Owners of medium-sized gardens want the lawn kept short without walking behind a machine. A garden-tool brand needs a boundary-wire robotic lawn mower with a charging dock, to sell under several labels and have made under contract. It works unattended among people, pets and shrubs, returns to the dock to charge, and stays outdoors from spring to autumn. An owner must be able to stop it at once, set the cutting height, carry it, and change blades and battery at home with hand tools.

The brand supplies the mains unit (21 V DC, 3 A), the boundary wire (2.5 mm) and the ground pegs (shank a cross 19 mm wide and 2.5 mm thick). The dock must take all three.

The maker is a contract manufacturer of garden machines. It has its own plastics, metalworking and assembly shops, and the usual suppliers of castings, pressings, rubber, springs, motors, cells and electronics.

| Need | Target or limit |
|---|---|
| Volume | 30,000 a year |
| Lawn | 800 m², 95 % cut at least once in two 12-hour days |
| Slope | 30 % |
| Cutting height | 25 to 50 mm, in steps of 10 mm or less |
| Running | 2.5 h at 36 W mean, 18 V nominal battery |
| Mower size | within 650 × 400 × 270 mm |
| Dock footprint | within 700 × 470 mm |
| Mower mass | 9.5 kg at most; its hold for carrying bears twice its weight |
| Weather | IP24 |
| Safety | IEC 60335-2-107: stops on lift, tilt, collision or hand stop; blades at rest within 2 s |
| Hand stop | bears a 60 N push |

## Design

## What the lawn asks

On random paths the uncut share falls as e⁻ⁿ after n coverings, so 95 % takes three: 2,400 m² in two days. A 2.5 h run takes 5 Ah of the pack's 6, which charge again in about 2 h at 3 A, so 12 hours hold three runs, or 15 h of mowing in two days. At 0.32 m/s that needs a cut 2,400 / (15 × 3,600 × 0.32) = 0.14 m wide. I take 180 mm, which leaves a fifth for turns.

At 9.5 kg on a 30 % slope, with a tenth of the weight assumed as rolling drag, the pull is 93 × (0.29 + 0.10) = 36 N.

## Layout

| Choice | Taken | Loses, and why |
|---|---|---|
| Running gear | two driven rear wheels, one front caster | four fixed wheels: they scrub the turf in a turn, and a rigid chassis rocks on four points |
| Cutter | disc with three swinging blades | rigid 180 × 40 × 2 mm steel bar: 14 J at 2,800 rpm and it can't yield; each 2.5 g blade holds 0.6 J and swings back |
| Height setting | move the cutter | move the chassis: three supports must travel together |
| Collision | floating cover | motor current alone: at rated torque the wheels already push with 2 × 3.5 / 0.102 = 69 N |
| Charging | contacts at nose height | contacts in the dock's floor: they lie in water and clippings |

Track is 310 mm and wheelbase 317 mm with the caster trailing. The cutter sits between them, its blade tips more than 80 mm inside the sides. Its guard passes the trailing caster wheel by 3 mm. The battery lies behind the axle to load the drive wheels.

## Torque to the ground

The 36 N pull asks 36 × 0.102 / 2 = 1.8 N m of each 204 mm wheel. A 20 W brushless motor with a 120:1 planetary gearbox gives 3.5 N m rated and 6 peak, at 30 rpm.

The 12 mm shaft runs in a 6001 bearing behind a lip seal. With the mower's 80 N on one wheel, its weakest section, at the pin's hole, sees 80 × 25.5 / 74 = 28 MPa. At 6 N m the 4 mm pin presses on the plastic hub with 375 N over 4 × 4 mm each side, or 23 MPa.

## A cutter that moves and stays dry

If wheels and electronics take 10 W of the mean 36, the cutter has 26 W, or 0.09 N m at 2,800 rpm. Its motor is rated 0.17.

The motor hangs in a 60 mm cup that slides in a guide 48 mm long. A dial turns a cam with two opposite ramps, so the cup is carried on both sides. Eight steps of 37.5° give nine settings over 40 mm. The ramp eases to about 3° at each setting, so the cutter's weight doesn't turn it, and a leaf spring marks the settings.

A bellows seals the cup to the tub and pulls up with an estimated 6 N at the lowest cut. Against it stand the motor's 5 N weight and the float spring, 0.37 N/mm × 15 mm = 6 N. The disc can therefore still ride up over a bump and sink again.

## A touch, a lift and a hand

The cover snaps onto ball studs in four rubber posts, estimated at 3.7 N/mm together. Its magnets report a collision at 3 mm, about 11 N. On the slope a 1.4 kg cover sags 1.1 mm, so it doesn't trip. Fences end the shift at 10 mm rearward, for a collision ahead, and 5 mm the other ways.

The caster's stem drops up to 12 mm when the nose is lifted, and shifts a ring magnet until two Hall switches lose its field. The stop button moves 4 mm against 9 to 11 N and takes two more magnets away from two more switches. Two separate latches, each fed by one switch at the button and one at the caster, cut the wheel drivers and brake the disc without the processor.

## Finding the contacts

A tongue on the dock enters a funnel in the mower's nose, which catches it about 20 mm off line. Bronze strips inside the tongue press on nickel-plated brass plates, with an estimated 2.7 N. Only their sloping noses stand out, so the tongue's roof keeps rain off their tips. Six cross-shaped holes, 20 mm wide with 3 mm slots, take the 19 × 2.5 mm pegs, and the 2.5 mm boundary wire runs in a groove 4 mm wide in the plate. The dock's sealed socket, rated 24 V and 4 A, bears the mains unit's 21 V and 3 A; the shape of that unit's plug must still be asked of the brand.

## Sealing and wiring

Tub and lid enclose the mower's electronics. Foam 4 mm thick is squeezed to 2.4 mm under the lid and 2.6 mm at the battery hatch, and a membrane vents the chassis. Combs in the tub hold the leads of the front board, the charging plates and the blade motor. The blade motor's leads leave through a notch in the cup's rim, with slack for 40 mm of lift. Only the bump and panel leads reach the lid, with enough length to lift it and unplug them.

## Materials and processes

At 30,000 a year moulds and strip tools are justified. Walls are mostly 2.5 to 3 mm with about 1° of draft. Plain fields on the surround and the dock's hood take each label's name.

| Pieces | Material | Process |
|---|---|---|
| Skirt, guard, wheel caps, dock housings | PP; a UV-stabilised grade still to be chosen | injection moulded |
| Top shell, surround, lid, dial, stop button | ASA, for sunlight | injection moulded |
| Tub, hatch, wheels | PP-GF30 | injection moulded; wheel bore reamed |
| Motor mounts, nose bracket, fork, cup, disc, bellows ring | PA6-GF30 | injection moulded; bearing seat bored |
| Cam, yoke | acetal, for sliding | injection moulded |
| Caster wheel; light bar | PA6; PC | injection moulded |
| Treads | TPE | moulded over the wheels |
| Posts, bellows; key mat | EPDM; silicone | compression moulded |
| Seals, pad; keypad film; pane | foam; PET; PC | die cut |
| Strap, detent, plates, contacts | stainless, brass, bronze | stamped; all but the strap also bent |
| Blades | stainless 420 | blanked, hardened, ground |
| Stem, axle, electrodes; blade screws | stainless 304; 23MnB4 | cold headed; clip grooves turned |
| Disc hub | stainless powder | sintered |
| Float and stop springs | stainless 304 | coiled |
| Five circuit boards | FR4 | machine placed; the dock's varnished |

Motors, battery, bearings, ball joints, shaft seals, O-rings, magnets and the other screws are bought.

## Assembly and service

Cam, cup and motor go into the tub from above; bellows, guard and disc from below. The nose, boards and wheel drives follow. The lid arrives with its controls fitted, and two pilots guide it before the dial's key meets the cam. Battery, strap and hatch go in from below, and the cover snaps on last. The owner frees the battery by four hatch screws, two strap screws and a latching plug, and each blade with a 3 mm hex key.

## Check against the brief

| Target | Verdict |
|---|---|
| 30,000 a year | the processes chosen suit it, but capacity isn't shown: cycle times, cavities and assembly hours to be worked out; tooling not costed |
| 800 m² | 3,100 m² of cut in two days leaves 2 % uncut before turning losses; to be tested |
| 30 % slope | torque met, 1.8 against 3.5 N m; grip on wet grass to be tested |
| 25 to 50 mm | met: nominally 20 to 60 in 5 mm steps, about 1 mm less on a hard floor |
| 2.5 h | met: ten 3 Ah cells give 18 × 6 / 36 = 3 h. With 2.5 Ah cells, 18 × 5 / 36 = 2.5 h would need a full new pack run flat, and the diode in the charge path keeps the pack just under its full 21 V. The 3 Ah cells cost more, and their 18 × 6 = 108 Wh pack is over the 100 Wh up to which transport rules are eased, so it ships as fully regulated dangerous goods; but they leave a sixth of the charge for that and for ageing |
| Mower size | met: 560 × 350 × 240 mm, within 650 × 400 × 270 |
| Dock footprint | met: 624 × 422 mm, within 700 × 470 |
| 9.5 kg | 9.6 kg with the dock, less an estimated 1.4, leaves 8.2; to be weighed |
| Carrying | 160 N bends the grip's lip to 160 × 7 / 150 = 7.5 MPa; the whole grip to be tested |
| IP24 | to be tested |
| Safety | not met for a lifted tail, as told below; braking estimated at 0.5 s; all stops to be tested |
| 60 N on the stop | the button lands on the lid after 4 mm; to be tested |

One weak spot I can't accept: a lifted tail is sensed by the tilt sensor alone, which must allow a 30 % slope, so someone who takes the grip can raise the drive wheels 317 × 0.29 = 92 mm on level ground, and nearly twice that when the mower faces up such a slope, while the blades turn. Before release the tail needs lift switches of its own, one for each latch. The drive wheels are fixed to the tub, so nothing there moves when the grip is raised. Still to be worked out are what the switches sense, whether wheels that drop or a bar in the grip, which would miss a lift by the skirt; its spring and travel; and how the leads enter the sealed tub. The model doesn't have these switches.

Weak spots I accept: the caster wheel runs on its axle without a bearing. The mower's boards are unvarnished and rely on the sealed chassis. The stop button's guides are closed below only by rubber caps.

design.py (build123d, millimetres) builds the pieces and their assembly, and ends with product, the parts list, where each made piece names the folder of its shop programs. Its other words: bodies: what moves as one, the first standing still; joins: how the copies of a body hold; joints: a tree, each at 0 in the pose drawn; after: joints that move first; holds_by: the pair that keeps a setting, or hand, or load; lifts_off: kept on by its weight, or free to be pulled out; lifted: off the floor for this move; stops: copies that meet at the end of a range; loops: pins that close a linkage; couples: gears, screws, belts and cables; followers: pushed along until they touch; springs: their two ends; cables: drawn only; order: each copy with the way it comes from, and how far; show: about six seconds of the product at work; comes_out: pulls right out; flexes: a piece that bends as the hinge; slings: cloth or cord fast to two bodies; bends: pressed aside as the other moves; limbs: a latch, tab or flap that bends as part of its piece; yearly: how many are made in a year; spec: the ratings, loads, sizes and flows of such a product; drives: what moves each axis; unit: two parts of one bought reducer or screw. Part 1 of 4:

FILE: design.py
"""Boundary-wire robotic mower, standing nose first in its charging dock.

x runs from the dock's tower to the mower's tail. Housings are drawn where they sit; turned and repeated pieces about their own axis.
"""
import math
from functools import cache

from build123d import *


CUT = Mode.SUBTRACT
DRAFT, SHUT_OFF = 1.0, 4.0  # on walls, and on the edge of a notch in which cavity shuts on core
ROOT, RIB_ROOT = 1.5, 0.75  # radius of the inside corners between walls, and at the roots of ribs and bosses

# Tapping screws: thread, pilot hole, clearance hole, boss
SMALL, SMALL_PILOT, SMALL_CLEAR, SMALL_BOSS = 2.9, 2.3, 3.2, 6.4
LARGE, LARGE_PILOT, LARGE_CLEAR, LARGE_BOSS = 4.2, 3.3, 4.5, 8.6

# Dock plate
PLATE_L, PLATE_W, PLATE_H, PLATE_WALL, PLATE_CORNER = 624, 422, 8, 3, 15
RAMP_X, RAMP_H = 588, 3.5
PEG_AT = [(x, y) for x in (26, 287, 548) for y in (-188, 188)]
PEG_POCKET, PEG_FLOOR, PEG_CROSS = 37, 3, (20, 3)
CLIP_AT = [(x, s * y) for x in (245, 383, 521) for y in (119, 144) for s in (-1, 1)]
STUD_D, STUD_TOP, STUD_PITCH = 5.5, 10, (13, 14)
PLATE_RIB, PLATE_RIB_PITCH = 2, 46
PLINTH_H, PLINTH_SEAT = 41, 37
PLINTH = [(0.5, 18, 0), (0.5, 168, 36), (158, 168, 30), (158, 68, 10), (113, 60, 8)]
WIRE_NOTCH, WIRE_SLOT = (15, 18), 10
WIRE_GROOVE, WIRE_HOLES, WIRE_NUBS = (4, 3), [(146, 160), (573, 584)], (185, 277, 366, 457, 548)
PLINTH_TAB = (165, 171, 104, 135)
LABEL_FIELD, DRAINS = (435, 543, 37, 83), [(x, s * y) for x, y in ((563, 141), (556, 113), (591, 41)) for s in (-1, 1)]

# Tower
TOWER_WALL, TOWER_FRONT, TOWER_HALF, TOWER_LEAN = 2.5, 5, 161, 3
SHOULDER_Z, TOWER_CORNER, TOWER_BEVEL = 143, 31, 7
HOOD_HALF, HOOD_BROW, HOOD_RISE, HOOD_NOSE, HOOD_BLEND = 67, 180, 0.37, 99, 13
CAPS, CAP_D, CAP_TOP, CAP_FLUTES = [(43, -120), (43, 120)], 53, 164, 36
BACK_PROFILE = [(-20, 0, 0), (82, 0, 0), (73, 166, 8), (HOOD_NOSE + 9, 189, 0), (HOOD_NOSE + 9, 214, 0), (-20, 214, 0)]  # x, z, radius
TOWER_SEAM = [(75.5, 30), (68, 167), (80.3, 177), (80.3, 215)]  # x, z
HOOD_SEAM = [(78, 60), (82.3, 55), (84.8, 47)]  # along the hood's ridge
BADGES = [[(40, 47, -0.1), (73, 44, 0.7)], [(45, 39, 0), (68, 37, 0.95)]]  # x, half width, depth
RECESS_X, TERMINAL_Z, TERMINAL = 17, 63, (32, 18)
CABLE_NOTCH, LATCH_WINDOW = (50, 55, 12), (53, 63, 48, 61)
TONGUE_END, TONGUE_HALF, TONGUE_Z, TONGUE_H = 150, 15, 142, 17
TONGUE_SLOT = (103, 2.5, 5.4)  # where it starts, half the web between the two, half its height
CONTACT_T, CONTACT_W, CONTACT_BEND, CONTACT_ROOT, CONTACT_SCREW_Y = 0.8, 10, 2, 62, 22
CONTACT_Y, CONTACT_NOSE, CONTACT_TIP = 9, (135, 17.9), (146, 6.3)  # only the nose stands out of the tongue
CONTACT_FREE = 9  # degrees; with the mower away, the strip lies against the end of the tongue's wall
CONTACT_WEB, CONTACT_WEB_T = (14, 32), 1.4  # from and to y; it keeps the boss from leaning under the strip's load
FOOT_SCREWS, FOOT_T, FOOT_RIBS = [(89, -152), (89, 152)], 3, (109, 140)
FRONT_SCREWS = [(11.3, -105), (11.3, 105)]  # up through the plinth
TOWER_SCREWS, TOWER_JOINT = [(y, z) for y in (-88, 88) for z in (56, 122)], 34  # y, z
DOCK_BOARD, DOCK_BOARD_AT, DOCK_BOARD_HOLES = (90, 48), (25, 114), [(a, b) for a in (-40, 40) for b in (-19, 19)]
DOCK_PLUGS = dict(supply=(37, -4), contacts=(14, 15), loop=(-12, -17), lamp=(29, 9))
LAMP_AT, LAMP_HOLE = (122, 96), 7

# Running gear
AXLE_X, AXLE_Z, WHEEL_Y, WHEEL_W = 487, 112, 175, 40
WHEEL_R, TREAD_R, RIM_R, LUGS, SPOKES = 102, 92, 87, 25, 5
WHEEL_CAP_R, WHEEL_TURN, WHEEL_WEB, WHEEL_CAP_SCREW_R = 82, 32.4, -14, 42
WHEEL_CAP_FOOT = WHEEL_WEB + 1.5  # the cap stands on five pads, so that the gate under its rim is clear of the web
SHAFT_D, PIN_D, PIN_Y, HUB_Y, SHAFT_END_Y = 12, 4, 129.5, 124, 157
GEARBOX_D, GEARBOX_L, WHEEL_MOTOR_L, GEARBOX_PCD, GEAR_RATIO = 42, 50, 44, 35, 120
BEARING_SEAT = (27.98, 10)  # N7 for a 6001 bearing
MOUNT_Y, MOUNT_T, MOUNT_L, MOUNT_SCREWS = 106, 4, 17, [(a, b) for a in (-30, 30) for b in (-15, 15)]
STEM_X, STEM_D, STEM_FOOT, STEM_TOP, LIFT_DROP = 152, 10, 78.5, 132.6, 12
STEM_SHANK, STEM_GRIP = STEM_D - 0.2, 0.05  # drops freely through bushes that their seats have closed, and is pressed into the fork
LIFT_MAGNET = (25, 5)  # gives the two switches 13 mT on the ground, where 7 hold them on, and none after 7.5 mm of lift
TRAIL, CASTER_D, CASTER_W, CASTER_AXLE_D, FORK_TOP, FORK_IN, FORK_OUT = 18, 70, 26, 6, 89, 14, 18
CASTER_Z = PLATE_H + CASTER_D / 2
TURRET_Z, TURRET_MIDDLE = (FORK_TOP, 111), 100.5  # the lower bush's flange rests on the fork

# Chassis and boards, all
WALL, TUB_DRAFT = 3, 1.5
TUB = [(170, 96, 50), (610, 96, 34)]
FLOOR_FRONT, FLOOR_REAR, FLOOR_STEP, FLANGE_Z, FLANGE_W, JOINT_Z, LID_LOW = 97, 62, (412, 445), 142, 16, 144.4, 156
LID_SCREWS = [(x, s * y) for x, y in ((159.5, 42), (235, 106.5), (335, 106.5), (435, 106.5), (545, 106.5), (620.5, 58)) for s in (-1, 1)]
LID_PILOTS, LID_PILOT = [(300, -106.5), (300, 106.5)], (12, 3, 18)
GRIP_X, GRIP_HALF, GRIP_LIP = 635, 50, 14
GASKET_AT, GASKET_W, GASKET_T, GROOVE_W = 1.6, 4, 4, 5.2
GASKET_EDGES = (GASKET_AT - GROOVE_W / 2, GASKET_AT - GROOVE_W / 2 + GASKET_W)  # it lies against the groove's inner wall
CHAMBER, CHAMBER_Z, PACK, PACK_X = (521, 597, -67, 67), 108, (69, 95, 42), 559
CHAMBER_ROOT = 1  # the service socket's flange lies beside it
STRAP_SCREWS, HATCH_SCREWS = [(574, -58), (574, 58)], [(x, y) for x in (524, 586) for y in (-78, 78)]
STRAP_T, STRAP_W, PAD, PAD_GAP, HATCH_SEAL_T, HATCH_GAP = 1, 14, (14, 70, 3), 2, 4, 2.6
STRAP_Z = CHAMBER_Z - PACK[2] - PAD_GAP - STRAP_T
BATTERY_AT, BATTERY_HOLE = (543.5, 58), (19, 8)  # 16 mm for finger and thumb at each end of the plug
SERVICE_AT, SERVICE_HOLE, VENT_AT = (587.5, 58), (14, 7), (582, -40)
COMBS, LANES, LANE_Z = (245, 400), (58, 63, 70), 137
GUSSETS, FLOOR_RIBS = (215, 255, 285, 315, 360, 385, 410, 565), (-60, -20, 20, 60)
BRACKET_SCREWS, BRACKET_FRONT = [(x, y) for x in (184, 201) for y in (-24, 24)], 117
PLATE_Y, PLATE_T, PLATE_SCREW = 17.5, 0.8, (139, 27)
HORN_TOP, HORN_BACK, HORN_OUT, HORN_FUNNEL, HORN_WALL = 151, 150, 41, (12, 13), 2.4
BOARD_T = 1.6
MAIN_BOARD, MAIN_BOARD_AT, MAIN_BOARD_HOLES = (82, 132), (559, -15, 121), [(a, b) for a in (-33, 33) for b in (-42, 42)]
MAIN_PLUGS = dict(battery=(-23, 59), service=(24, 61), charge=(-33, -56), left=(-34, -28), blade=(-34, 0), right=(-34, 28), panel=(36, 22), front=(36, -15), bump=(36, -29))
HALL_PLUG_X, DRIVER_X, HEAT_SINK = 4, -16, (18, 74, 8)
FRONT_BOARD, FRONT_BOARD_AT, FRONT_BOARD_HOLES = (32, 116), (191, 0, 115), [(0, -38), (0, 38)]
BUMP_BOARD, BUMP_BOARD_AT, BUMP_BOARD_HOLES = (36, 50), (200, 0, 162), [(11, -19), (11, 19)]
PANEL_BOARD, PANEL_BOARD_AT, PANEL_BOARD_HOLES = [(-28, 48, 2), (63, 48, 2)], (380, 0, 187.3), [(a, b) for a in (-22, 32) for b in (-42, 42)]
FRONT_PLUG, BUMP_PLUG, PANEL_PLUG, RAIN_PLUG = (11, 0), (9, 0), (38, -24), (54, 0)
BUMP_HUMP, BUMP_HUMP_Z, GROMMET_AT = (173, 238, -36, 36), 174, [(205, -LANES[2]), (205, LANES[2])]

DISC_X, CUT_D, BLADES = 305, 180, 3
CUT_LOW, CUT_HIGH, SETTINGS = 20, 60, 9
DIAL_STEP, FLOAT = 37.5, 3
DIAL_D, DIAL_TOP, DIAL_FLUTES = 66, 225, 40
LIFT, DIAL_TURN = CUT_HIGH - CUT_LOW, DIAL_STEP * (SETTINGS - 1)
BLADE_Z, BLADE, BLADE_EYE, BLADE_HOLE, SHOULDER = PLATE_H + CUT_HIGH, (35, 18, 0.6), 9, 5.8, (5.5, 1.2)
PIVOT_R = round(math.sqrt((CUT_D / 2) ** 2 - (BLADE[1] / 2) ** 2) - (BLADE[0] - BLADE_EYE), 1)
DISC_Z, DISC_R, DISC_CROWN, HUB_AF, HUB_TOP = BLADE_Z + SHOULDER[1], 75, 77, 19, 86
GUARD_TOP, GUARD_T, GUARD_R, GUARD_RIM = 88, 2.5, 97, BLADE_Z - 6  # the rim lies 6 mm under the blades at every setting
GUARD_SLOTS, GUARD_SLOT, GUARD_SLOT_STEP = 11, (7, 10), 7.5  # a comb at the front lets grass in, but no finger
CUP_D, CUP_FLOOR, CUP_TOP, CUP_WALL, KEY_W = 60, 89.2, 189.6, 2.6, 6
GUIDE_PLAY = 0.8  # on the diameter: the nylon cup swells in damp, and must still sink by itself
FINGER_Z, FINGER_STEP, LEAD_NOTCH = 186.6, 26, (7.5, 4.4, 184.2)  # the short finger lies opposite, a step lower
BLADE_MOTOR, BLADE_MOTOR_PCD, SPINDLE_D, SPINDLE_FLAT, SLEEVE = (48, 52), 34, 8, 3, (6, 7)
MOTOR_Z = CUP_FLOOR + WALL
WELL_R, WELL_Z, GUIDE_TOP, BELLOWS_SCREW_R, BELLOWS_T = 59, 112, 160, 52.5, 1
BELLOWS_FOLDS, FOLD_R, LIP_W = 4, (48.5, 29.5), 2  # the folds' flanks meet at these radii
RING_R, RING_RIBS, RING_FOOT, RING_EDGE = (45.5, 58.2), (48, 56.2), 100, 1  # the screws' heads lie between its ribs, and a chamfer clears the well's root
CAM_Z, CAM_R, CAM_FLANGE, YOKE_Z, YOKE_HUB_TOP = WELL_Z + WALL, 34, (49, 4), 194, 214
CAM_BORE, CAM_OUT, LANDING, YOKE_KEY = 37.9, 41.5, 0.7, (7, 13)
CAM_ROOT, CAM_GATE_FLAT = 1, 1  # the finger and the detent run beside these radii; a flat on the rim sinks the gate
DIAL_LEAD_IN = 0.6  # on the lid's bore; it clears the root of the yoke's hub
SEAL_Z, DIAL_JAW, BELLOWS_LIP, HUB_FLOOR = 206.2, 5.4, 1.5, 2
DETENT_R, DETENT_L, DETENT_T, DETENT_W, DETENT_Z, NOTCH = 46, 36, 0.8, 7, 124.5, (2.1, 38)  # notch: depth, flank angle
DETENT_FREE = 2.4  # degrees: 1.2 mm at the nose, which then presses with 6 N

# Console
CONSOLE_Z, KEYPAD, KEYPAD_T = 202, (353, 407, -45, 45), 0.125
DISPLAY, PANE_T, KEYS, KEY_D = (358, 380, -26, 26), 1, [(395, y) for y in (-30, -10, 10, 30)], 6.4
SWITCH_H, KEY_GAP, KEY_STROKE, KEY_WINDOW = 5, 0.3, 0.25, 18  # film and switch together give at 4 N
MAT_PEGS = [(KEYS[0][0] + x, y) for x in (-8.5, 8.5) for y in (-20, 0, 20)]
STOP_X, STOP_TOP, STOP_STROKE, STOP_WALL = 452, 247, 4, 2.2
STOP_STEMS, STOP_STEM_D, STOP_RIB_Z = [(STOP_X, -17), (STOP_X, 17)], 9.6, 236
STOP_GUIDE_Z, STOP_GUIDE_TOP, STOP_DRAIN = 188.5, 231.5, (23, 27)  # guides this long bear a push 55 degrees off upright
STOP_MAGNET, STOP_SENSOR_OFF = (12, 4), 11.5  # each gives its switch 14 mT at rest, where 7 hold it on, and none after 3 mm
RAIN_AT, RAIN_Z = [(494, -4.5), (494, 4.5)], CONSOLE_Z - 1  # in a dish under the surround's drip edge

# Floating cover. Each row is one station from nose to tail on the side y > 0, as the poles of a spline.
SKIRT_WALL, SHELL_WALL, SHELL_GAP, RIM_Z, COVER_DRAFT = 3.2, 2.5, 0.3, 55, 1.3
BUMP_AFT, BUMP = 10, 5  # the cover's shift in a collision ahead, and forward or sideways; it reverses and turns at half speed
DECK_AT, DECK_SLOPE, SURROUND_RISE = (212, 210), 0.092, 3.6
BODY = [  # top of the wall, shoulder, two on the crown, edge of the deck
    [(98, 0, 140), (99.5, 0, 158), (128, 0, 176), (175, 0, 198), (222, 0)],
    [(98, 40, 140), (99.5, 40, 158), (128, 38, 176), (175, 34, 198), (222, 30)],
    [(103, 85, 141), (104.5, 84, 161), (133, 78, 179), (179, 69, 199), (222, 62)],
    [(128, 118, 142), (129.5, 116.5, 166), (156, 108, 186), (195, 95, 203), (226, 86)],
    [(177, 143, 144), (178, 142, 168), (197, 128, 189), (222, 109, 208), (240, 97)],
    [(235, 154, 148), (235, 153, 170), (245, 135, 194), (257, 114, 212), (265, 100)],
    [(290, 154, 156), (290, 153, 180), (293, 136, 202), (296, 116, 216), (298, 102)],
    [(335, 151, 182), (335, 150, 204), (335, 134, 215), (335, 114, 220), (335, 98)],
    [(385, 147, 205), (385, 146, 220), (385, 128, 224), (385, 104, 225), (385, 84)],
    [(450, 143, 214), (450, 142, 231), (448, 122, 232), (446, 98, 232), (445, 80)],
    [(520, 132, 213), (520, 131, 231), (510, 112, 234), (498, 92, 235), (490, 76)],
    [(562, 100, 212), (561, 99, 230), (542, 85, 234), (520, 67, 237), (505, 55)],
    [(570, 45, 212), (569, 45, 230), (548, 38, 235), (525, 31, 237), (506, 25)],
    [(570, 0, 212), (569, 0, 230), (548, 0, 235), (525, 0, 237), (506, 0)],
]
FLARE = [  # lip of the flared band and wheel arch, crown, inner crease, root inside the body
    [(93, 0, 72), (95, 0, 77), (99, 0, 82), (113, 0, 89)],
    [(93, 42, 72), (95, 42, 77), (99, 41, 82), (113, 40, 89)],
    [(100, 88, 72), (102, 87, 77), (105, 85, 82), (118, 78, 89)],
    [(125, 121, 72), (127, 120, 77), (129, 117, 82), (139, 107, 89)],
    [(174, 153, 72), (175, 150, 78), (177, 145, 83), (184, 130, 90)],
    [(232, 171, 72), (233, 164, 79), (235, 156, 84), (237, 139, 91)],
    [(285, 174, 72), (285, 166, 79), (285, 156, 84), (285, 139, 91)],
    [(324, 174, 78), (322, 166, 84), (321, 156, 88), (314, 139, 95)],
    [(343, 173, 112), (339, 165, 115), (336, 155, 118), (322, 138, 123)],
    [(353, 172, 168), (345, 165, 170), (341, 155, 170), (327, 137, 171)],
    [(370, 171, 213), (360, 164, 215), (353, 153, 213), (348, 130, 201)],
    [(414, 170, 237), (407, 160, 238), (401, 147, 234), (402, 118, 214)],
    [(470, 170, 243), (465, 157, 242), (460, 142, 239), (460, 112, 221)],
    [(532, 169, 234), (528, 153, 238), (520, 132, 238), (510, 104, 221)],
    [(584, 168, 189), (578, 140, 217), (560, 105, 235), (538, 85, 221)],
    [(630, 128, 150), (604, 102, 196), (566, 70, 236), (542, 55, 222)],
    [(653, 60, 150), (617, 50, 199), (566, 35, 236), (542, 28, 222)],
    [(653, 0, 150), (617, 0, 199), (566, 0, 236), (542, 0, 222)],
]
ARCH = [(391, 45), (375, 85), (370, 122), (374, 156), (385, 186), (404, 212), (433, 228), (463, 233), (494, 232), (521, 223), (547, 208), (571, 188)]
TAIL_EDGE = [ARCH[-1], (604, 172), (630, 140), (670, 128)]
NOSE_ARCH = [(-44, RIM_Z - 2), (44, RIM_Z - 2), (26, 70, 12), (-26, 70, 12)]  # y, z: clears the caster as it swings round
TAIL_BAR, TAIL_BAR_Z = (539, 562, -54, 54, 5), 236.5
SHELL_EDGE = [  # x, y, z and how steeply the cut edge rises outward
    (98, 0, 136, 4), (98, 40, 136, 4), (103, 85, 137, 4), (128, 117, 137, 4), (165, 137, 139, 4), (190, 145, 142, 4), (200, 147, 137, 4),
    (220, 151, 121, 4), (234, 153, 115, 4), (252, 154, 117, 4), (295, 154, 120, 4), (319, 153, 122, 4), (326, 152, 140, 4), (330, 151, 175, 8),
    (333, 148, 200, 25), (350, 136, 214, 55), (385, 128, 223, 76), (430, 125, 229, 80), (475, 120, 232, 80), (520, 107, 234, 80),
    (545, 80, 234, 80), (548, 40, 234, 80), (548, 0, 234, 80),
]
SHELL_SLOTS = [  # x, z, corner radius
    [(205, 142, 1), (243, 147, 1), (254, 129, 1), (229, 127, 8)],
    [(251, 148, 1), (279, 151, 1), (283, 131, 1), (262, 129, 1)],
    [(286, 152, 1), (317, 157, 1), (311, 133, 10), (290, 131, 1)],
]
SLOT_Y, SLOT_BEVEL = (150.5, 153, 152), 20  # the shell's face at each slot; degrees
NOSE_PANEL = [(85, 66), (112, 69), (190, 82)]
PORT_HALF, PORT_BACK, PORT_SILL = 41.5, 111, 127
SURROUND = [  # outer edge; edge of the flat top; foot of the slope, with its depth
    [(171, 0), (217, 0), (250, 0, 8)],
    [(171, 30), (217, 25), (250, 20, 8)],
    [(173, 62), (217, 50), (250, 42, 8)],
    [(182, 86), (222, 65), (252, 55, 8)],
    [(215, 97), (242, 72), (262, 60, 9)],
    [(255, 103), (270, 74), (280, 61, 10)],
    [(300, 107), (300, 75), (302, 62, 11)],
    [(324, 106), (325, 75), (325, 62, 12)],
    [(338, 88), (345, 75), (345, 62, 12)],
    [(360, 85), (370, 74), (370, 62, 12)],
    [(420, 83), (420, 73), (420, 62, 12)],
    [(480, 81), (473, 72), (468, 62, 12)],
    [(502, 73), (494, 65), (487, 56, 12)],
    [(508, 40), (500, 36), (493, 32, 12)],
    [(509, 0), (501, 0), (494, 0, 12)],
]
SURROUND_WALL, SURROUND_LEAN, SURROUND_DEEP, SURROUND_HALF = 2.4, 0.36, 32, 107.2
SURROUND_COVE = 0.85  # how far the inside radius runs along each wall
RIB_FIELD = [(177, 0, 0), (179, 58, 14), (190, 82, 22), (258, 94, 4), (258, 78, 2), (228, 72, 16), (212, 54, 10), (212, 0, 0)]
NAME_PLATE = [(182, 0, 0), (185, 56, 2), (198, 58, 2), (203, 40, 2), (203, 0, 0)]
LENS_HALF, LENS_TOP = 75.5, 204
LENS_PLAY = 0.6  # at each end of the light bar, room for the vestige of its gate
WINDOW = [(232, 71.5, 20), (500, 71.5, 24)]
SHELL_WINDOW = [(219, 73.5, 21), (501, 73.5, 25)]  # clear of the slopes of the surround that covers it
SHELL_SCREWS = [(x, s * y) for x, y in ((150, 92), (285, 128), (524, 24)) for s in (-1, 1)]
SURROUND_SCREWS = [(x, s * y) for x, y in ((203, 45), (300, 90), (455, 79)) for s in (-1, 1)]
POSTS = [(x, s * y, z) for x, y, z in ((222, 72, LID_LOW), (541, 58, 180)) for s in (-1, 1)]  # foot of each post
POST_H, POST_WAIST, POST_EAR, POST_BASE = 34, 10, 14, 3
POST_D, POST_FOOT, POST_FLARE = 15, (15.6, 24), (5, 11)  # the foot fits between the washers, and narrows between these heights
BALL_D, BALL_NECK, BALL_SHANK, BALL_CUP = 10, 11, (6, 8), (14, 10)  # DIN 71803 B 10 in a snap socket
POST_LEAN = [math.degrees(math.asin(shift / (POST_H - POST_WAIST))) for shift in (-BUMP, BUMP_AFT)]
MAGNET_AT, MAGNET_Z, BUMP_MAGNET = [(190, -14), (190, 14)], 180, (12, 4)  # one north down, one south down
FENCE_T, FENCE_TOP = 2.4, 184
BUMP_SENSOR_OFF = 5  # ahead and outboard of its magnet, so that the pair reads a shift either way


# ---------------------------------------------------------------- drawing aids
def slope(degrees):
    return math.tan(math.radians(degrees))


def both(half):
    """A closed outline from its half at y >= 0."""
    half = [p for p in half if p[1]]
    return half + [(p[0], -p[1], *p[2:]) for p in reversed(half)]


def oblong(x0, x1, y0, y1, r=0):
    return [(x0, y0, r), (x1, y0, r), (x1, y1, r), (x0, y1, r)]


def around(radius, count, start=0, x=0):
    turns = [math.radians(start + 360 * k / count) for k in range(count)]
    return [(x + radius * math.cos(a), radius * math.sin(a)) for a in turns]


def inset(corners, by):
    """The outline moved inward, its corner radii following."""
    spots = [Vector(*c[:2]) for c in corners]
    hand = math.copysign(1, sum(a.cross(b).Z for a, b in zip(spots, spots[1:] + spots[:1])))
    out = []
    for k, (p, c) in enumerate(zip(spots, corners)):
        a, b = (p - spots[k - 1]).normalized(), (spots[(k + 1) % len(spots)] - p).normalized()
        q = p + Vector(-a.Y - b.Y, a.X + b.X) * (hand * by / (1 + a.dot(b)))
        r = c[2] if len(c) > 2 else 0
        out.append((q.X, q.Y, max(r - by * math.copysign(1, a.cross(b).Z * hand), 0.3) if r else 0))
    return out


def sides(corners, z):
    """The lines and arcs through corners (x, y) or (x, y, radius)."""
    spots, bends = [Vector(*c[:2], z) for c in corners], []
    for k, (p, c) in enumerate(zip(spots, corners)):
        r = c[2] if len(c) > 2 else 0
        a, b = (spots[k - 1] - p).normalized(), (spots[(k + 1) % len(spots)] - p).normalized()
        half = math.radians(a.get_angle(b)) / 2
        reach = r / math.tan(half)
        bends.append((p + a * reach, p + (a + b).normalized() * (r / math.sin(half) - r), p + b * reach) if r else (p,))
    edges = []
    for this, after in zip(bends, bends[1:] + bends[:1]):
        edges += [Edge.make_three_point_arc(*this)] if len(this) > 1 else []
        edges.append(Edge.make_line(this[-1], after[0]))
    return edges


def outline(corners, z=0):
    return Wire(sides(corners, z))


def sketch(corners, z=0, on=Plane.XY):
    """The face within an outline, at a height over a plane and facing the way that it does."""
    face = Face(outline(corners, z))
    return on * (face if face.normal_at().Z > 0 else Face(outline(corners[::-1], z)))


def section(profile):
    """The half section of a round piece, from corners (radius, z)."""
    return Plane.XZ * Face(outline(profile))


def flank(a, b):
    """The face between two sides: a plane or a cone where it can be."""
    if a.geom_type == GeomType.LINE and abs((a % 0).cross(b % 0).dot(b @ 0 - a @ 0)) < 1e-8:
        return Face(Wire.make_polygon([a @ 0, a @ 1, b @ 1, b @ 0]))
    if a.geom_type == GeomType.CIRCLE and (a % 0 - b % 0).length + (a % 1 - b % 1).length + (a.arc_center - b.arc_center).cross(Vector(0, 0, 1)).length < 1e-7:
        return Face.revolve(Edge.make_line(a @ 0, b @ 0), math.degrees(a.length / a.radius), Axis(a.arc_center, (a @ 0 - a.arc_center).cross(a % 0)))
    return Face.make_surface_from_curves(a, b)


def stack(*levels, on=Plane.XY):
    """A solid through outlines, each with its height."""
    rings = [sides(*level) for level in levels]
    faces = [flank(a, b) for low, high in zip(rings, rings[1:]) for a, b in zip(low, high)]
    return on * Solid(Shell(faces + [Face(Wire(rings[0])), Face(Wire(rings[-1]))])).fix()


def prism(corners, z0, z1, draft=0, on=Plane.XY):
    """The outline at z0 drawn out to z1, narrowing by the draft."""
    if not draft:
        return on * Solid.extrude(Face(outline(corners, z0)), (0, 0, z1 - z0))
    return stack((corners, z0), (inset(corners, abs(z1 - z0) * slope(draft)), z1), on=on)


def pegs(spots, z0, z1, d, draft=0, on=Plane.XY):
    """Round bosses or holes of diameter d at z0, narrowing toward z1."""
    high, way = abs(z1 - z0), (0, 0, math.copysign(1, z1 - z0))
    planes = [Plane((*p[:2], z0), z_dir=way) for p in spots]
    if not draft:
        return [on * Solid.make_cylinder(d / 2, high, p) for p in planes]
    return [on * Solid.make_cone(d / 2, d / 2 - high * slope(draft), high, p) for p in planes]


def spun(profile, x=0, y=0):
    """A solid of revolution about an upright axis, from corners (radius, z)."""
    return Pos(x, y) * Solid.revolve(section(profile), 360, Axis.Z)


def inside_corners(part, among=None):
    """Of all its edges or of the given ones, those at which two faces meet in a sharp hollow."""
    met = {edge: [] for edge in among or part.edges()}
    for face in part.faces():
        for edge in face.edges():
            if edge in met:
                met[edge].append((edge, face.normal_at(edge @ 0.5)))
    pairs = (pair for pair in met.values() if len(pair) == 2)
    return ShapeList(edge for (edge, a), (_, b) in pairs if a.cross(b).dot(edge % 0.5) < -0.5)


def roots(builder):
    """The inside corners that the last feature has made."""
    return inside_corners(builder.part, builder.edges(Select.NEW))


def level(edges, *heights):
    """Those of the edges that lie flat at one of the heights."""
    return [e for e in edges if any(all(abs((e @ t).Z - z) < 0.01 for t in (0, 0.3, 1)) for z in heights)]


def mirrored(*solids):
    return [*solids, *(s.mirror(Plane.XZ) for s in solids)]


def circled(solids, count, step=None, x=0):
    return [Pos(x, 0) * Rot(0, 0, k * (step or 360 / count)) * s for k in range(count) for s in solids]


def strip(line, thick, radius):
    """The section of a bent strip along its centre line, with that inside radius."""
    spots, faces = [Vector(p) for p in line], ([], [])
    for k, p in enumerate(spots):
        steps = [(b - a).normalized() for a, b in zip(spots[max(k - 1, 0):k + 1], spots[max(k - 1, 0) + 1:k + 2])]
        a, b = steps[0], steps[-1]
        left, turn = Vector(-a.Y - b.Y, a.X + b.X) / (1 + a.dot(b)), a.cross(b).Z
        for side, way in zip(faces, (1, -1)):
            q = p + left * (way * thick / 2)
            side.append((q.X, q.Y, 0 if len(steps) == 1 else radius + thick * (turn * way < 0)))
    return faces[0] + faces[1][::-1]


def centred(size, r=0):
    return oblong(-size[0] / 2, size[0] / 2, -size[1] / 2, size[1] / 2, r)


def shifted(spots, x, y=0):
    return [(p[0] + x, p[1] + y, *p[2:]) for p in spots]


AXIS = [(0, 0)]
SIDE = Plane.XZ  # outlines in x and z; heights run toward -y
END = Plane.YZ  # outlines in y and z; heights run along x


# ---------------------------------------------------------------- sculpted skins
def hoop(half):
    """A smooth closed curve from the poles of its half, in five lengths."""
    half = [Vector(p) for p in half]
    poles = half + [Vector(p.X, -p.Y, p.Z) for p in half[-2:0:-1]]
    count, near, far = len(poles), round(len(half) * 0.3), round(len(half) * 0.72)
    ends = [-near, near, far, count // 2, count - far, count - near]
    runs = [[poles[k % count] for k in range(a - 1, b + 2)] for a, b in zip(ends, ends[1:])]
    clamp = lambda p: [(p[0] + p[1] * 4 + p[2]) / 6, (p[1] * 2 + p[2]) / 3, *p[2:]]
    return [Edge.make_bspline(clamp(clamp(p)[::-1])[::-1], [0] * 3 + list(range(len(p) - 2)) + [len(p) - 3] * 3, 3) for p in runs]


def along(half, k):
    """The way in which a hoop runs at station k."""
    flip = lambda p: Vector(p.X, -p.Y, p.Z)
    before, after = half[k - 1] if k else flip(half[1]), half[k + 1] if k + 1 < len(half) else flip(half[-2])
    return ((after - half[k]).normalized() + (half[k] - before).normalized()).normalized()


def outward(half, k):
    way = along([Vector(p.X, p.Y) for p in half], k)
    return Vector(-way.Y, way.X)


def dropped(half, z, lean):
    """The hoop let down to the height z, spreading by lean a millimetre."""
    return [Vector(p.X, p.Y, z) + outward(half, k) * (lean * (p.Z - z)) for k, p in enumerate(half)]


def sunk(hoops, depth):
    """Hoops, listed from the rim inward, moved into the skin by depth."""
    out = []
    for i, half in enumerate(hoops):
        row = []
        for k, p in enumerate(half):
            steps = [b[k] - a[k] for a, b in zip(hoops[max(i - 1, 0):i + 1], hoops[max(i - 1, 0) + 1:i + 2])]
            first, last = (step.cross(along(half, k)).normalized() for step in (steps[0], steps[-1]))
            row.append(p - (first + last) * (depth / (1 + first.dot(last))))
        out.append(row)
    return out


def skin(*bands, ring=False):
    """A solid from bands of hoops; each band is smooth, in five faces. Flat faces shut the ends, unless the bands close as a ring."""
    faces = [Face.make_surface_from_curves(*edges) for band in bands if len(band) == 2 for edges in zip(*map(hoop, band))]
    faces += [f for band in bands if len(band) > 2 for f in Shell.make_loft([Wire(hoop(h)) for h in band]).faces()]
    if not ring:
        faces += [Face(Wire(hoop(h))) for h in (bands[0][0], bands[-1][-1])]
    return Solid(Shell(faces)).fix()


def deck(x):
    return DECK_AT[1] + DECK_SLOPE * (x - DECK_AT[0])


@cache
def body(depth):
    """The cover's main form, at a depth under the grey shell's face."""
    a, b, c, d, e = ([Vector(*s[i][:2], s[i][2] if i < 4 else deck(s[i][0])) for s in BODY] for i in range(5))
    between = lambda p, q: [(u + v) / 2 for u, v in zip(p, q)]
    crown = [a]
    for p, q, r in ((a, b, between(b, c)), (between(b, c), c, between(c, d)), (between(c, d), d, e)):
        crown += [[u * (1 - t) ** 2 + v * (2 * t * (1 - t)) + w * t**2 for u, v, w in zip(p, q, r)] for t in (0.1,) * (p is a) + (0.25, 0.5, 0.75, 1)]
    crown = sunk([dropped(a, RIM_Z, slope(COVER_DRAFT)), *crown], depth)[1:]
    crown[-1] = [Vector(p.X, p.Y, deck(p.X) - depth) for p in crown[-1]]
    return skin([dropped(crown[0], RIM_Z - 12 - depth, slope(COVER_DRAFT)), crown[0]], crown)


@cache
def flare(depth):
    """The flared band that sweeps up into the wheel arches and the tail, at a depth under its face."""
    lip, crown, crease, root = ([Vector(s[i]) for s in FLARE] for i in range(4))
    foot, lip, crown, crease, root = sunk([dropped(lip, RIM_Z - 10, slope(COVER_DRAFT)), lip, crown, crease, root], depth)
    foot = dropped(lip, RIM_Z - 25 - depth, slope(COVER_DRAFT))
    well = [Vector(DISC_X + (p.X - DISC_X) * 0.8, p.Y * 0.7, RIM_Z + depth) for p in root]
    return skin([foot, lip], [lip, crown, crease], [crease, root], [root, well])


@cache
def shell_zone():
    """All that lies within the grey shell's edge."""
    outer, inner = [], []
    for x, y, z, rise in SHELL_EDGE:
        out = Vector(x - min(max(x, 215), 480), y).normalized()
        way = out * math.cos(math.radians(rise)) + Vector(0, 0, math.sin(math.radians(rise)))
        outer.append(Vector(x, y, z) + way * 12)
        inner.append(Vector(x, y, z) - way * 12)
    spread = lambda half, f, z: [Vector(DISC_X + (p.X - DISC_X) * f, p.Y * f, z) for p in half]
    return skin([spread(inner, 0.7, 90), inner], [inner, outer], [outer, spread(outer, 1.25, 300)])


def height(solid, x, y):
    """The top of a solid over a spot."""
    return max(p.Z for p, _ in solid.find_intersection_points(Axis((x, y, 0), (0, 0, 1))))


# ---------------------------------------------------------------- floating cover
SKIRT_OUT = SHELL_WALL + SHELL_GAP
SKIRT_IN = SKIRT_OUT + SKIRT_WALL


def port_notch():
    return prism(oblong(60, PORT_BACK, -PORT_HALF, PORT_HALF, 8), PORT_SILL, 200, -SHUT_OFF)


def arch_opening():
    edge = Edge.make_spline([(x, z) for x, z in ARCH])
    corners = [ARCH[-1], (ARCH[-1][0], ARCH[0][1]), ARCH[0]]
    face = Face(Wire([edge, *(Edge.make_line(a, b) for a, b in zip(corners, corners[1:]))]))
    return Solid.extrude(SIDE.offset(158) * face, (0, -100, 0))


def under_rim(rise=0):
    """All that lies under the skirt's lower edge, as seen from the side."""
    corners = [(0, RIM_Z), (TAIL_EDGE[0][0] - 20, RIM_Z), (TAIL_EDGE[0][0] - 14, TAIL_EDGE[0][1] + 7), *TAIL_EDGE[1:], (760, TAIL_EDGE[-1][1])]
    return prism([(x, z + rise) for x, z in corners] + [(760, -60), (0, -60)], -300, 300, on=SIDE) + prism(shifted(NOSE_ARCH, 0, rise), 60, 125, on=END)


def tail_bar(depth):
    """The black bar that stands through a notch in the shell's rear edge, at a depth under its face."""
    return prism(inset(oblong(*TAIL_BAR), depth), TAIL_BAR_Z - depth, 222 - depth, -3)


def well_floors(spots):
    """Where the bosses of shell and surround stand in the skirt's wells."""
    return [(x, y, round(height(body(0), x, abs(y))) - 17) for x, y in spots]


def socket_seat(x, y, z):
    """A tube that hangs from the skirt, with a shoulder for a ball's socket and a bead that snaps into its groove."""
    r, deep = BALL_CUP[0] / 2 + 0.02, BALL_CUP[1]
    bead = [(r, z + 2.3), (r - 0.24, z + 2.1), (r - 0.24, z + 1.6), (r, z + 0.9)]
    return spun([(r, z), (r + 2, z), (r + 2.45, z + 45), (r - 1.75, z + 45), (r - 1.3, z + deep), (r, z + deep), *bead], x, y)


def magnet_guard(x, y):
    """The tube round a magnet, which meets the lid's fences."""
    r, z = BUMP_MAGNET[0] / 2, MAGNET_Z
    return spun([(r + 0.15, z), (r + 2.03, z), (r + 2.48, z + 45), (r - 0.3, z + 45)], x, y)


def screw_boss(x, y, z):
    pilot, boss = SMALL_PILOT / 2, SMALL_BOSS / 2
    return spun([(pilot + 0.3, z), (boss, z), (boss + 0.4, z + 30), (0, z + 30), (0, z + 13.8), (pilot - 0.05, z + 13.8), (pilot + 0.05, z + 0.4)], x, y)


@cache
def make_skirt():
    wells = well_floors(SHELL_SCREWS + SURROUND_SCREWS)
    with BuildPart() as skirt:
        add(body(SKIRT_OUT))
        add(flare(0))
        add(tail_bar(0))
        add(under_rim(), mode=CUT)
        with BuildPart(mode=CUT):  # the room inside, less what hangs into it
            add(body(SKIRT_IN))
            add(flare(SKIRT_WALL))
            add(tail_bar(SKIRT_WALL))
            for x, y, z in wells:
                add(pegs([(x, y)], z - SKIRT_WALL, z + 40, 14, -DRAFT), mode=CUT)
            add([socket_seat(x, y, z + POST_H - 3) for x, y, z in POSTS], mode=CUT)
            add([s for x, y in MAGNET_AT for s in (magnet_guard(x, y), screw_boss(x, y, MAGNET_Z + BUMP_MAGNET[1]))], mode=CUT)
        add([p for x, y, z in wells for p in pegs([(x, y)], z, z + 40, 9.4, -DRAFT)], mode=CUT)
        add([p for x, y, z in wells for p in pegs([(x, y)], z - 4, z + 1, SMALL_CLEAR)], mode=CUT)
        add(mirrored(arch_opening()), mode=CUT)
        add([port_notch(), prism(both(WINDOW), 190, 260, -DRAFT)], mode=CUT)
    return skirt.part


def shell_slots():
    ring = lambda slot, y, out: (inset([(x, z, r + 1.5) for x, z, r in slot], -out * slope(SLOT_BEVEL)), y + out)
    return [stack(ring(slot, y, -6), ring(slot, y, 4), (ring(slot, y, 4.3)[0], 162), on=SIDE) for slot, y in zip(SHELL_SLOTS, SLOT_Y)]


def shell_window():
    return prism(both(SHELL_WINDOW), 190, 260, -DRAFT)


def nose_panel():
    """The shallow field between the two creases on the nose."""
    return prism(both(NOSE_PANEL), 154, 230) - body(0.7)


@cache
def make_top_shell():
    with BuildPart() as shell:
        add(body(0))
        add(nose_panel(), mode=CUT)
        with BuildPart(mode=CUT):
            add(body(SHELL_WALL))
            add([screw_boss(*floor) for floor in well_floors(SHELL_SCREWS)], mode=CUT)
        add(shell_zone(), mode=Mode.INTERSECT)
        add([port_notch(), shell_window(), *mirrored(*shell_slots())], mode=CUT)
        add(prism(inset(oblong(*TAIL_BAR), -0.6), 220, 245, -DRAFT), mode=CUT)
        add(pegs(SURROUND_SCREWS, 180, 260, 9), mode=CUT)
    return shell.part


def surround_top(x):
    return deck(x) + SURROUND_RISE


SURROUND_PLANE = Plane((0, 0, surround_top(0)), x_dir=(1, 0, DECK_SLOPE), z_dir=(-DECK_SLOPE, 0, 1))


def surround_hoops(depth=0):
    """From the outer foot over the top to the lip round the console."""
    edge, flat = ([Vector(*s[i], surround_top(s[i][0])) for s in SURROUND] for i in (0, 1))
    low = [Vector(x, y, surround_top(x) - down) for _, _, (x, y, down) in SURROUND]
    foot = [p + outward(edge, k) * (SURROUND_LEAN * SURROUND_DEEP) - Vector(0, 0, SURROUND_DEEP) for k, p in enumerate(edge)]
    lip = [p - outward(low, k) * 1 - Vector(0, 0, 4) for k, p in enumerate(low)]
    return sunk([foot, edge, flat, low, lip], depth)


def ring_of(hoops):
    return skin(*zip(hoops, hoops[1:] + hoops[:1]), ring=True)


def coved(before, corner, after, reach):
    """The band of three hoops that rounds a corner, from so far before it to so far after it."""
    a, b = ([p + (q - p).normalized() * reach for p, q in zip(corner, side)] for side in (before, after))
    return [a, [(u + v) / 4 + p / 2 for u, p, v in zip(a, corner, b)], b]


def surround_shell():
    """The surround's wall, rounded inside along both edges of its flat top."""
    face, (foot, edge, flat, low, lip) = surround_hoops(), surround_hoops(SURROUND_WALL)
    inner, outer = coved(low, flat, edge, SURROUND_COVE), coved(flat, edge, foot, SURROUND_COVE)
    chain = [outer[-1], foot, *face, lip, low, inner[0]]
    return skin(*zip(chain, chain[1:]), inner, [inner[-1], outer[0]], outer, ring=True)


def surround_wall(outer, inner):
    """What lies between two depths under the surround's outer flank."""
    return ring_of(surround_hoops(outer)[:2] + surround_hoops(inner)[1::-1])


def lens_notch(play=0, draft=DRAFT):
    return prism(oblong(140, 200, -LENS_HALF + play, LENS_HALF - play), LENS_TOP, 170, -draft)


@cache
def make_surround():
    on_top = lambda corners: [(x * math.hypot(1, DECK_SLOPE), y, r) for x, y, r in both(corners)]
    with BuildPart() as surround:
        add(surround_shell())
        add(body(-0.15) - shell_window(), mode=CUT)
        add(lens_notch(), mode=CUT)
        add(mirrored(prism(oblong(250, 350, SURROUND_HALF, 130), 190, 240)), mode=CUT)  # a land for the gate
        with BuildPart() as ribs:  # chevron ribs on the brow
            extrude(sketch(on_top(RIB_FIELD), -1, on=SURROUND_PLANE), amount=1.7)
            bars = [prism([(x, 1), (x + 4.6, 1), (x + 134.6, 110), (x + 130, 110)], -2, 2, on=SURROUND_PLANE) for x in range(70, 220, 7)]
            add(mirrored(*bars), mode=CUT)
        add(prism(on_top(NAME_PLATE), -1, 1.6, 20, on=SURROUND_PLANE))
        for x, y, z in well_floors(SURROUND_SCREWS):
            add(pegs([(x, y)], z, surround_top(x) - 1.2, SMALL_BOSS, -0.5))
            add(pegs([(x, y)], z, surround_top(x) - 3, SMALL_PILOT + 0.1, 0.5), mode=CUT)
    return surround.part


@cache
def make_lens():
    with BuildPart() as lens:
        add(surround_wall(0.3, SURROUND_WALL + 0.3))
        add(lens_notch(LENS_PLAY, 0), mode=Mode.INTERSECT)
        add(body(-0.15), mode=CUT)
    return lens.part


# ---------------------------------------------------------------- dock
def plate_outline():
    return oblong(0, PLATE_L, -PLATE_W / 2, PLATE_W / 2, PLATE_CORNER)


def plate_form(depth):
    """Plate, ramp and plinth with their pockets, at a depth under the face."""
    floor = -1 if depth else 0
    ramp = [(RAMP_X, PLATE_H - depth), (PLATE_L + 1, RAMP_H - depth), (PLATE_L + 1, 20), (RAMP_X, 20)]
    plinth = inset(both([(x + 1.5 * (x < 1), y, r) for x, y, r in PLINTH[1:]]), depth)
    with BuildPart() as form:
        add(prism(inset(plate_outline(), depth), floor, PLATE_H - depth, 3))
        extrude(sketch(ramp, -300, on=SIDE), amount=600, mode=CUT)
        pocket = inset(oblong(-PEG_POCKET / 2, PEG_POCKET / 2, -PEG_POCKET / 2, PEG_POCKET / 2, 11), -depth)
        add([Pos(x, y) * prism(pocket, PLATE_H + 1, PEG_FLOOR - depth - (depth >= PEG_FLOOR) * 2, 12) for x, y in PEG_AT], mode=CUT)
        add(prism(oblong(PLINTH[-1][0] + 30 - depth, PLATE_L + 5, -WIRE_GROOVE[0] / 2 - depth, WIRE_GROOVE[0] / 2 + depth), PLATE_H + 1, PLATE_H - WIRE_GROOVE[1] - depth, 3), mode=CUT)
        add(prism(plinth, floor + 0.5, PLINTH_H - depth, 1.5))
        add(prism(inset(tower_seat(), -depth * 0.4), PLINTH_H + 1, PLINTH_SEAT - depth, DRAFT), mode=CUT)
        add(prism(oblong(-20, WIRE_NOTCH[0] + depth, -WIRE_NOTCH[1] - depth, WIRE_NOTCH[1] + depth, 7 + depth), -2, 50, -1.5), mode=CUT)
    return form.part


def tower_seat():
    return both([(TOWER_FRONT - 0.2, TOWER_HALF + 1.5, TOWER_CORNER + 1), (103, TOWER_HALF + 1.5, 2)])


def stud_spots():
    spots = [(AXLE_X + STUD_PITCH[0] * i, 165 + STUD_PITCH[1] * (j + i % 2 / 2)) for i in range(-4, 11) for j in range(-7, 3)]
    free = lambda x, y: all(max(abs(x - a), abs(y - b)) > gap for group, gap in ((PEG_AT, 23), (CLIP_AT, 9), (DRAINS, 5.5)) for a, b in group)
    return [(x, s * y) for x, y in spots if 140 - (x - 436) * 0.33 < y < 203 and free(x, y) for s in (-1, 1)]


def wire_tunnel():
    """Where the boundary wire comes out from under the plinth."""
    return prism(oblong(WIRE_NOTCH[0] - 1, WIRE_NOTCH[0] + 5, 0.1 - WIRE_SLOT / 2, WIRE_SLOT / 2 - 0.1), -0.5, 3.6, 3)


@cache
def make_dock_plate():
    ramp = lambda x: max(x - RAMP_X, 0) * (PLATE_H - RAMP_H) / (PLATE_L - RAMP_X)
    with BuildPart() as plate:
        add(plate_form(0))
        with BuildPart(mode=CUT):  # hollow underside with a grid of ribs
            add(plate_form(PLATE_WALL))
            ribs = [oblong(x - PLATE_RIB / 2, x + PLATE_RIB / 2, -220, 220) for x in range(172, RAMP_X, PLATE_RIB_PITCH)]
            ribs += [oblong(172, RAMP_X, s * y - PLATE_RIB / 2, s * y + PLATE_RIB / 2) for y in (40, 86, 132, 160) for s in (-1, 1)]
            add([prism(rib, PLATE_H, 0, DRAFT) for rib in ribs], mode=CUT)
            add(pegs(FOOT_SCREWS, PLINTH_SEAT, PLINTH_SEAT - 14, LARGE_BOSS + 0.4, DRAFT), mode=CUT)
        add([p for x, y in stud_spots() for p in pegs([(x, y)], PLATE_H - ramp(x) - 1, STUD_TOP - ramp(x), STUD_D, 8)])
        add(wire_tunnel(), mode=CUT)
        add([prism(oblong(*ends, -1.6, 1.6), PLATE_H, 0.5, DRAFT) for ends in WIRE_HOLES], mode=CUT)
        add(pegs([(x, s * 2.4) for x in WIRE_NUBS for s in (-1, 1)], PLATE_H - WIRE_GROOVE[1] - 0.5, PLATE_H - 0.2, 2.6, DRAFT))
        add([*pegs(DRAINS, PLATE_H + 0.5, 3, 3.5), *mirrored(prism(oblong(*LABEL_FIELD, 3), PLATE_H - 0.4, PLATE_H + 1), prism(oblong(*PLINTH_TAB, 1), PLATE_H - 1, PLATE_H + 1))], mode=CUT)
        add(mirrored(prism(oblong(0.3, WIRE_NOTCH[0] + 1, WIRE_SLOT / 2, WIRE_NOTCH[1] + 1.5), 0, PEG_FLOOR, DRAFT)))  # ears and rib that part the two ends of the wire
        add(prism(oblong(WIRE_NOTCH[0] - 6, WIRE_NOTCH[0] + 2, -2, 2, 1.5), 0, PLINTH_SEAT - 0.5, DRAFT))
        with Locations(*PEG_AT):
            Box(*PEG_CROSS, 10, mode=CUT)
            Box(*PEG_CROSS[::-1], 10, mode=CUT)
        with Locations(*[(x, y, PLATE_H) for x, y in CLIP_AT]):
            Box(10, 8, 2 * PLATE_WALL + 1, mode=CUT)
        add(pegs(FOOT_SCREWS, PLINTH_SEAT + 1, PLINTH_SEAT - 15, LARGE_PILOT + 0.15, 0.5), mode=CUT)
        add(pegs(FRONT_SCREWS, PLINTH_SEAT - 4, PLINTH_SEAT + 1, LARGE_CLEAR), mode=CUT)
    return plate.part


def tower_face(z):
    return TOWER_FRONT + (z - PLINTH_SEAT) * slope(TOWER_LEAN)

@cache
def tower_form(depth):
    """Shoulders and hood as one bevelled form, at a depth under the face; it runs on past the back."""
    foot, top = PLINTH_SEAT - 10 - depth, 240
    profile = [(tower_face(0), 0, 0), (tower_face(HOOD_BROW), HOOD_BROW, 36), (140, HOOD_BROW + (140 - tower_face(HOOD_BROW)) * HOOD_RISE, 0), (140, 0, 0)]
    front = [(190, 0, 0), (190, SHOULDER_Z, 0), (HOOD_HALF + 1, SHOULDER_Z, HOOD_BLEND), (HOOD_HALF - 1, top, 0)]
    front = front + [(-y, z, r) for y, z, r in reversed(front)]
    plan = both([(TOWER_FRONT, TOWER_HALF - 1, TOWER_CORNER), (130, TOWER_HALF + 0.6, 0)])
    plan_at = lambda z: inset(plan, depth + (z - PLINTH_SEAT) * slope(TOWER_LEAN))
    with BuildPart() as form:
        add(stack((plan_at(foot), foot), (plan_at(top), top)))
        extrude(sketch(inset(profile, depth), -200, on=SIDE), amount=400, mode=Mode.INTERSECT)
        add(stack((inset(front, depth + 0.8), 0), (inset(front, depth - 0.8), 135), on=END), mode=Mode.INTERSECT)
        ridge = [e for e in form.edges() if e.center().Z > SHOULDER_Z - 6 and e.center().X < 105 and not smooth(form.part, e)]
        chamfer(ridge, TOWER_BEVEL - depth * 0.58)
    return form.part


def smooth(part, edge):
    """Whether the two faces at an edge run into each other."""
    normals = [f.normal_at(edge @ 0.5) for f in part.faces() if edge in f.edges()]
    return normals[0].get_angle(normals[-1]) < 10


def tower_back_x(z):
    (x0, z0, _), (x1, z1, _) = BACK_PROFILE[1:3]
    return x0 + (x1 - x0) * (z - z0) / (z1 - z0)


@cache
def tower_body(depth):
    """The whole tower, closed at the back and with the terminal's recess, at a depth under the face."""
    nose = inset(both([(-40, HOOD_HALF + 9, 0), (HOOD_NOSE, HOOD_HALF + 9, 30)]), depth)
    mouth, floor = oblong(-43, 43, 22, 98), oblong(-24, 24, TERMINAL_Z - 14, TERMINAL_Z + 15)
    with BuildPart() as tower:
        add(tower_form(depth))
        extrude(sketch(inset(BACK_PROFILE, depth), -200, on=SIDE), amount=400, mode=Mode.INTERSECT)
        add(prism(oblong(40, 130, -90, 90), 170, 220) - stack((nose, 169), (nose, 190), (inset(nose, 20), 214)), mode=CUT)
        add(stack((inset(mouth, -depth * 0.45), 3 + depth), (inset(floor, -depth * 0.45), RECESS_X + depth), on=END), mode=CUT)
        if not depth:
            split(bisect_by=Plane.XY.offset(PLINTH_SEAT))
    return tower.part


def behind_seam(gap=0):
    return prism(shifted(TOWER_SEAM, gap) + [(260, 215), (260, 30)], -200, 200, on=SIDE) - prism(shifted(both(HOOD_SEAM), gap), 190, 240)


def dock_board_spots():
    return shifted(DOCK_BOARD_HOLES, 0, DOCK_BOARD_AT[1])


def latch_windows():
    x0, x1, z0, z1 = LATCH_WINDOW
    middle = (z0 + z1) / 2
    panes = [prism(oblong(x0 + 2, x1 - 2, a, b), 150, 170, on=SIDE) for a, b in ((z0 + 1.5, middle - 0.8), (middle + 0.8, z1 - 1.5))]
    return mirrored(prism(oblong(x0, x1, z0, z1), TOWER_HALF - 2.3, 170, on=SIDE).fuse(*panes))


def badge_fields():
    """The two shallow fields on the hood, one inside the other, which fade out toward the front."""
    hood = lambda x: HOOD_BROW + (x - tower_face(HOOD_BROW)) * HOOD_RISE
    return [stack(*((oblong(-y, y, hood(x) - deep, 220), x) for x, y, deep in field), on=END) for field in BADGES]


def cable_notch():
    y, z, wide = CABLE_NOTCH
    return [(y - wide / 2 - 0.5, PLINTH_SEAT), (y + wide / 2 + 0.5, PLINTH_SEAT), (y + wide / 2 - 0.5, z, 5), (y - wide / 2 + 0.5, z, 5)]


def front_boss(x, y):
    face = lambda half, high: oblong(y - half, y + half, PLINTH_SEAT - 1, PLINTH_SEAT + high)
    return stack((face(4.3, 14), x - 5), (face(4.1, 13.8), x + 1.8), (face(1.8, 13.7), x + 4.2), on=END)


def front_pilots(d):
    return pegs(FRONT_SCREWS, PLINTH_SEAT - 0.5, PLINTH_SEAT + 11.5, d, 0.5)


@cache
def make_tower():
    with BuildPart() as tower:
        add(tower_body(0))
        with BuildPart(mode=CUT):
            add(tower_body(TOWER_WALL))
            add(pegs(TOWER_SCREWS, TOWER_JOINT, 0, LARGE_BOSS, -0.5, on=END), mode=CUT)
            add(pegs(dock_board_spots(), DOCK_BOARD_AT[0], 0, SMALL_BOSS, -0.5, on=END), mode=CUT)
            add([front_boss(*spot) for spot in FRONT_SCREWS], mode=CUT)
        add([behind_seam(), *front_pilots(LARGE_PILOT + 0.15)], mode=CUT)
        add([p for y, z in TOWER_SCREWS for p in pegs([(y, z)], TOWER_JOINT, tower_face(z) + TOWER_WALL, LARGE_PILOT + 0.15, 0.5, on=END)], mode=CUT)
        add(pegs(dock_board_spots(), DOCK_BOARD_AT[0], 13, SMALL_PILOT + 0.1, 0.5, on=END), mode=CUT)
        add([spun([(0, SHOULDER_Z - 1.5), (24, SHOULDER_Z - 1.5), (23.7, SHOULDER_Z + 4), (21.7, SHOULDER_Z + 4), (21.5, SHOULDER_Z + 0.3), (0, SHOULDER_Z + 0.3)], *c) for c in CAPS])
        add(pegs(CAPS, SHOULDER_Z - 4, SHOULDER_Z + 1, LARGE_CLEAR), mode=CUT)
        extrude(sketch(cable_notch(), on=END), amount=12, mode=CUT)
        extrude(sketch(shifted(centred((TERMINAL[0] - 6, TERMINAL[1] - 6)), 0, TERMINAL_Z), RECESS_X - 1, on=END), amount=5, mode=CUT)
        add([*latch_windows(), *badge_fields()], mode=CUT)
    return tower.part


def tongue(depth):
    """The arm that carries the contacts into the mower's nose."""
    at = lambda half, high, r: inset(oblong(-half, half, TONGUE_Z - high / 2, TONGUE_Z + high / 2, r), depth)
    return stack((at(TONGUE_HALF + 1, TONGUE_H + 3, 4), tower_back_x(TONGUE_Z) - 1.5 - 2 * depth), (at(TONGUE_HALF, TONGUE_H, 4), TONGUE_END - 7 - depth / 3), (at(TONGUE_HALF - 4, TONGUE_H - 2, 4), TONGUE_END - depth), on=END)


def tongue_slots(reach=TONGUE_HALF + 4):
    """Where the contacts' noses come out; the tongue's roof and floor shield their tips."""
    x, web, high = TONGUE_SLOT
    at = lambda more: oblong(web - more, reach, TONGUE_Z - high - more, TONGUE_Z + high + more)
    return mirrored(stack((at(0), x), (at(0.5), TONGUE_END + 1), on=END))


def contact_spots():
    return [(-CONTACT_SCREW_Y, TONGUE_Z), (CONTACT_SCREW_Y, TONGUE_Z)]


def contact_webs():
    web = oblong(*CONTACT_WEB, TONGUE_Z - CONTACT_WEB_T / 2, TONGUE_Z + CONTACT_WEB_T / 2)
    return mirrored(prism(web, CONTACT_ROOT + 1, tower_back_x(TONGUE_Z) - 1, -0.5, on=END))


def tower_feet():
    x, y = FOOT_SCREWS[1]
    back, top = tower_back_x(PLINTH_SEAT) - 1.5, PLINTH_SEAT + FOOT_T
    ribs = [prism(oblong(back, x + 11, rib - 0.9, rib + 0.9), top - 1, top + 1.5, DRAFT) for rib in FOOT_RIBS]
    return mirrored(prism(oblong(back, x + 12, FOOT_RIBS[0] - 5, y + 7), PLINTH_SEAT, top) + ribs)


@cache
def make_tower_back():
    with BuildPart() as back:
        add(tower_body(0))
        add(behind_seam(0.1), mode=Mode.INTERSECT)
        add([tongue(0), *tower_feet()])
        add([tower_body(TOWER_WALL), tongue(TOWER_WALL)], mode=CUT)
        for y, z in TOWER_SCREWS:  # screw wells
            add(pegs([(y, z)], TOWER_JOINT, tower_back_x(z) - 1, 13.4, -DRAFT, on=END))
        add(pegs(TOWER_SCREWS, TOWER_JOINT + WALL, 90, 9, -DRAFT, on=END), mode=CUT)
        add(pegs(TOWER_SCREWS, TOWER_JOINT - 1, TOWER_JOINT + 4, LARGE_CLEAR, on=END), mode=CUT)
        add(pegs(contact_spots(), CONTACT_ROOT, tower_back_x(TONGUE_Z) - 1, SMALL_BOSS, -0.5, on=END))
        add(contact_webs())
        add(pegs(contact_spots(), CONTACT_ROOT, CONTACT_ROOT + 10.3, SMALL_PILOT + 0.1, 0.5, on=END), mode=CUT)
        add(tongue_slots(), mode=CUT)
        add(pegs([LAMP_AT], 60, 90, LAMP_HOLE, on=END), mode=CUT)
        add(pegs(FOOT_SCREWS, PLINTH_SEAT - 1, PLINTH_H, LARGE_CLEAR), mode=CUT)
    return back.part


def fluted(d, z0, z1, count, wide, deep):
    """Cutters for the grip of a knob."""
    flute = [(d / 2 + 1, -wide / 2 - 0.6), (d / 2 + 1, wide / 2 + 0.6), (d / 2 - deep, wide / 2 - 0.4), (d / 2 - deep, -wide / 2 + 0.4)]
    return circled([stack((flute, z0), (shifted(inset(flute, -0.15), -(z1 - z0) * slope(DRAFT)), z1))], count)


@cache
def make_tower_cap():
    r, high = CAP_D / 2, CAP_TOP - SHOULDER_Z - 0.3
    with BuildPart() as cap:
        revolve(section([(r - 2.3, 0.6), (r, 0.6), (r - 0.35, high - 0.6, 0.8), (8, high), (0, high), (0, high - 2.2), (r - 2.8, high - 2.6)]))
        add(fluted(CAP_D, 3, high + 1, CAP_FLUTES, 1.6, 0.8), mode=CUT)
        add(pegs(AXIS, 0, high - 1, LARGE_BOSS - 0.8, -0.5))
        add(pegs(AXIS, 0, high - 2.2, LARGE_PILOT + 0.15, 0.5), mode=CUT)
    return cap.part


CONTACT_LINE = [(CONTACT_ROOT - CONTACT_T / 2, CONTACT_SCREW_Y + 5), (CONTACT_ROOT - CONTACT_T / 2, CONTACT_Y), (CONTACT_NOSE[0] - 13, CONTACT_Y), CONTACT_NOSE, CONTACT_TIP]


@cache
def make_dock_contact():
    with BuildPart() as contact:
        extrude(sketch(strip(CONTACT_LINE, CONTACT_T, CONTACT_BEND), -CONTACT_W / 2), amount=CONTACT_W)
        add(pegs([(CONTACT_SCREW_Y, 0)], CONTACT_ROOT - 2, CONTACT_ROOT + 2, SMALL_CLEAR, on=END), mode=CUT)
    return contact.part


# ---------------------------------------------------------------- chassis
def rim(out):
    """The chassis's outline at the joint, so far outside its wall."""
    return inset(both(TUB), -out)


def band(inner, outer, z0, z1):
    return prism(rim(outer), z0, z1) - prism(rim(inner), z0, z1)


def on_board(at, holes):
    return shifted(holes, *at[:2])


def mount_plane(y):
    return Plane((AXLE_X, -y, AXLE_Z), x_dir=(1, 0, 0), z_dir=(0, -1, 0))
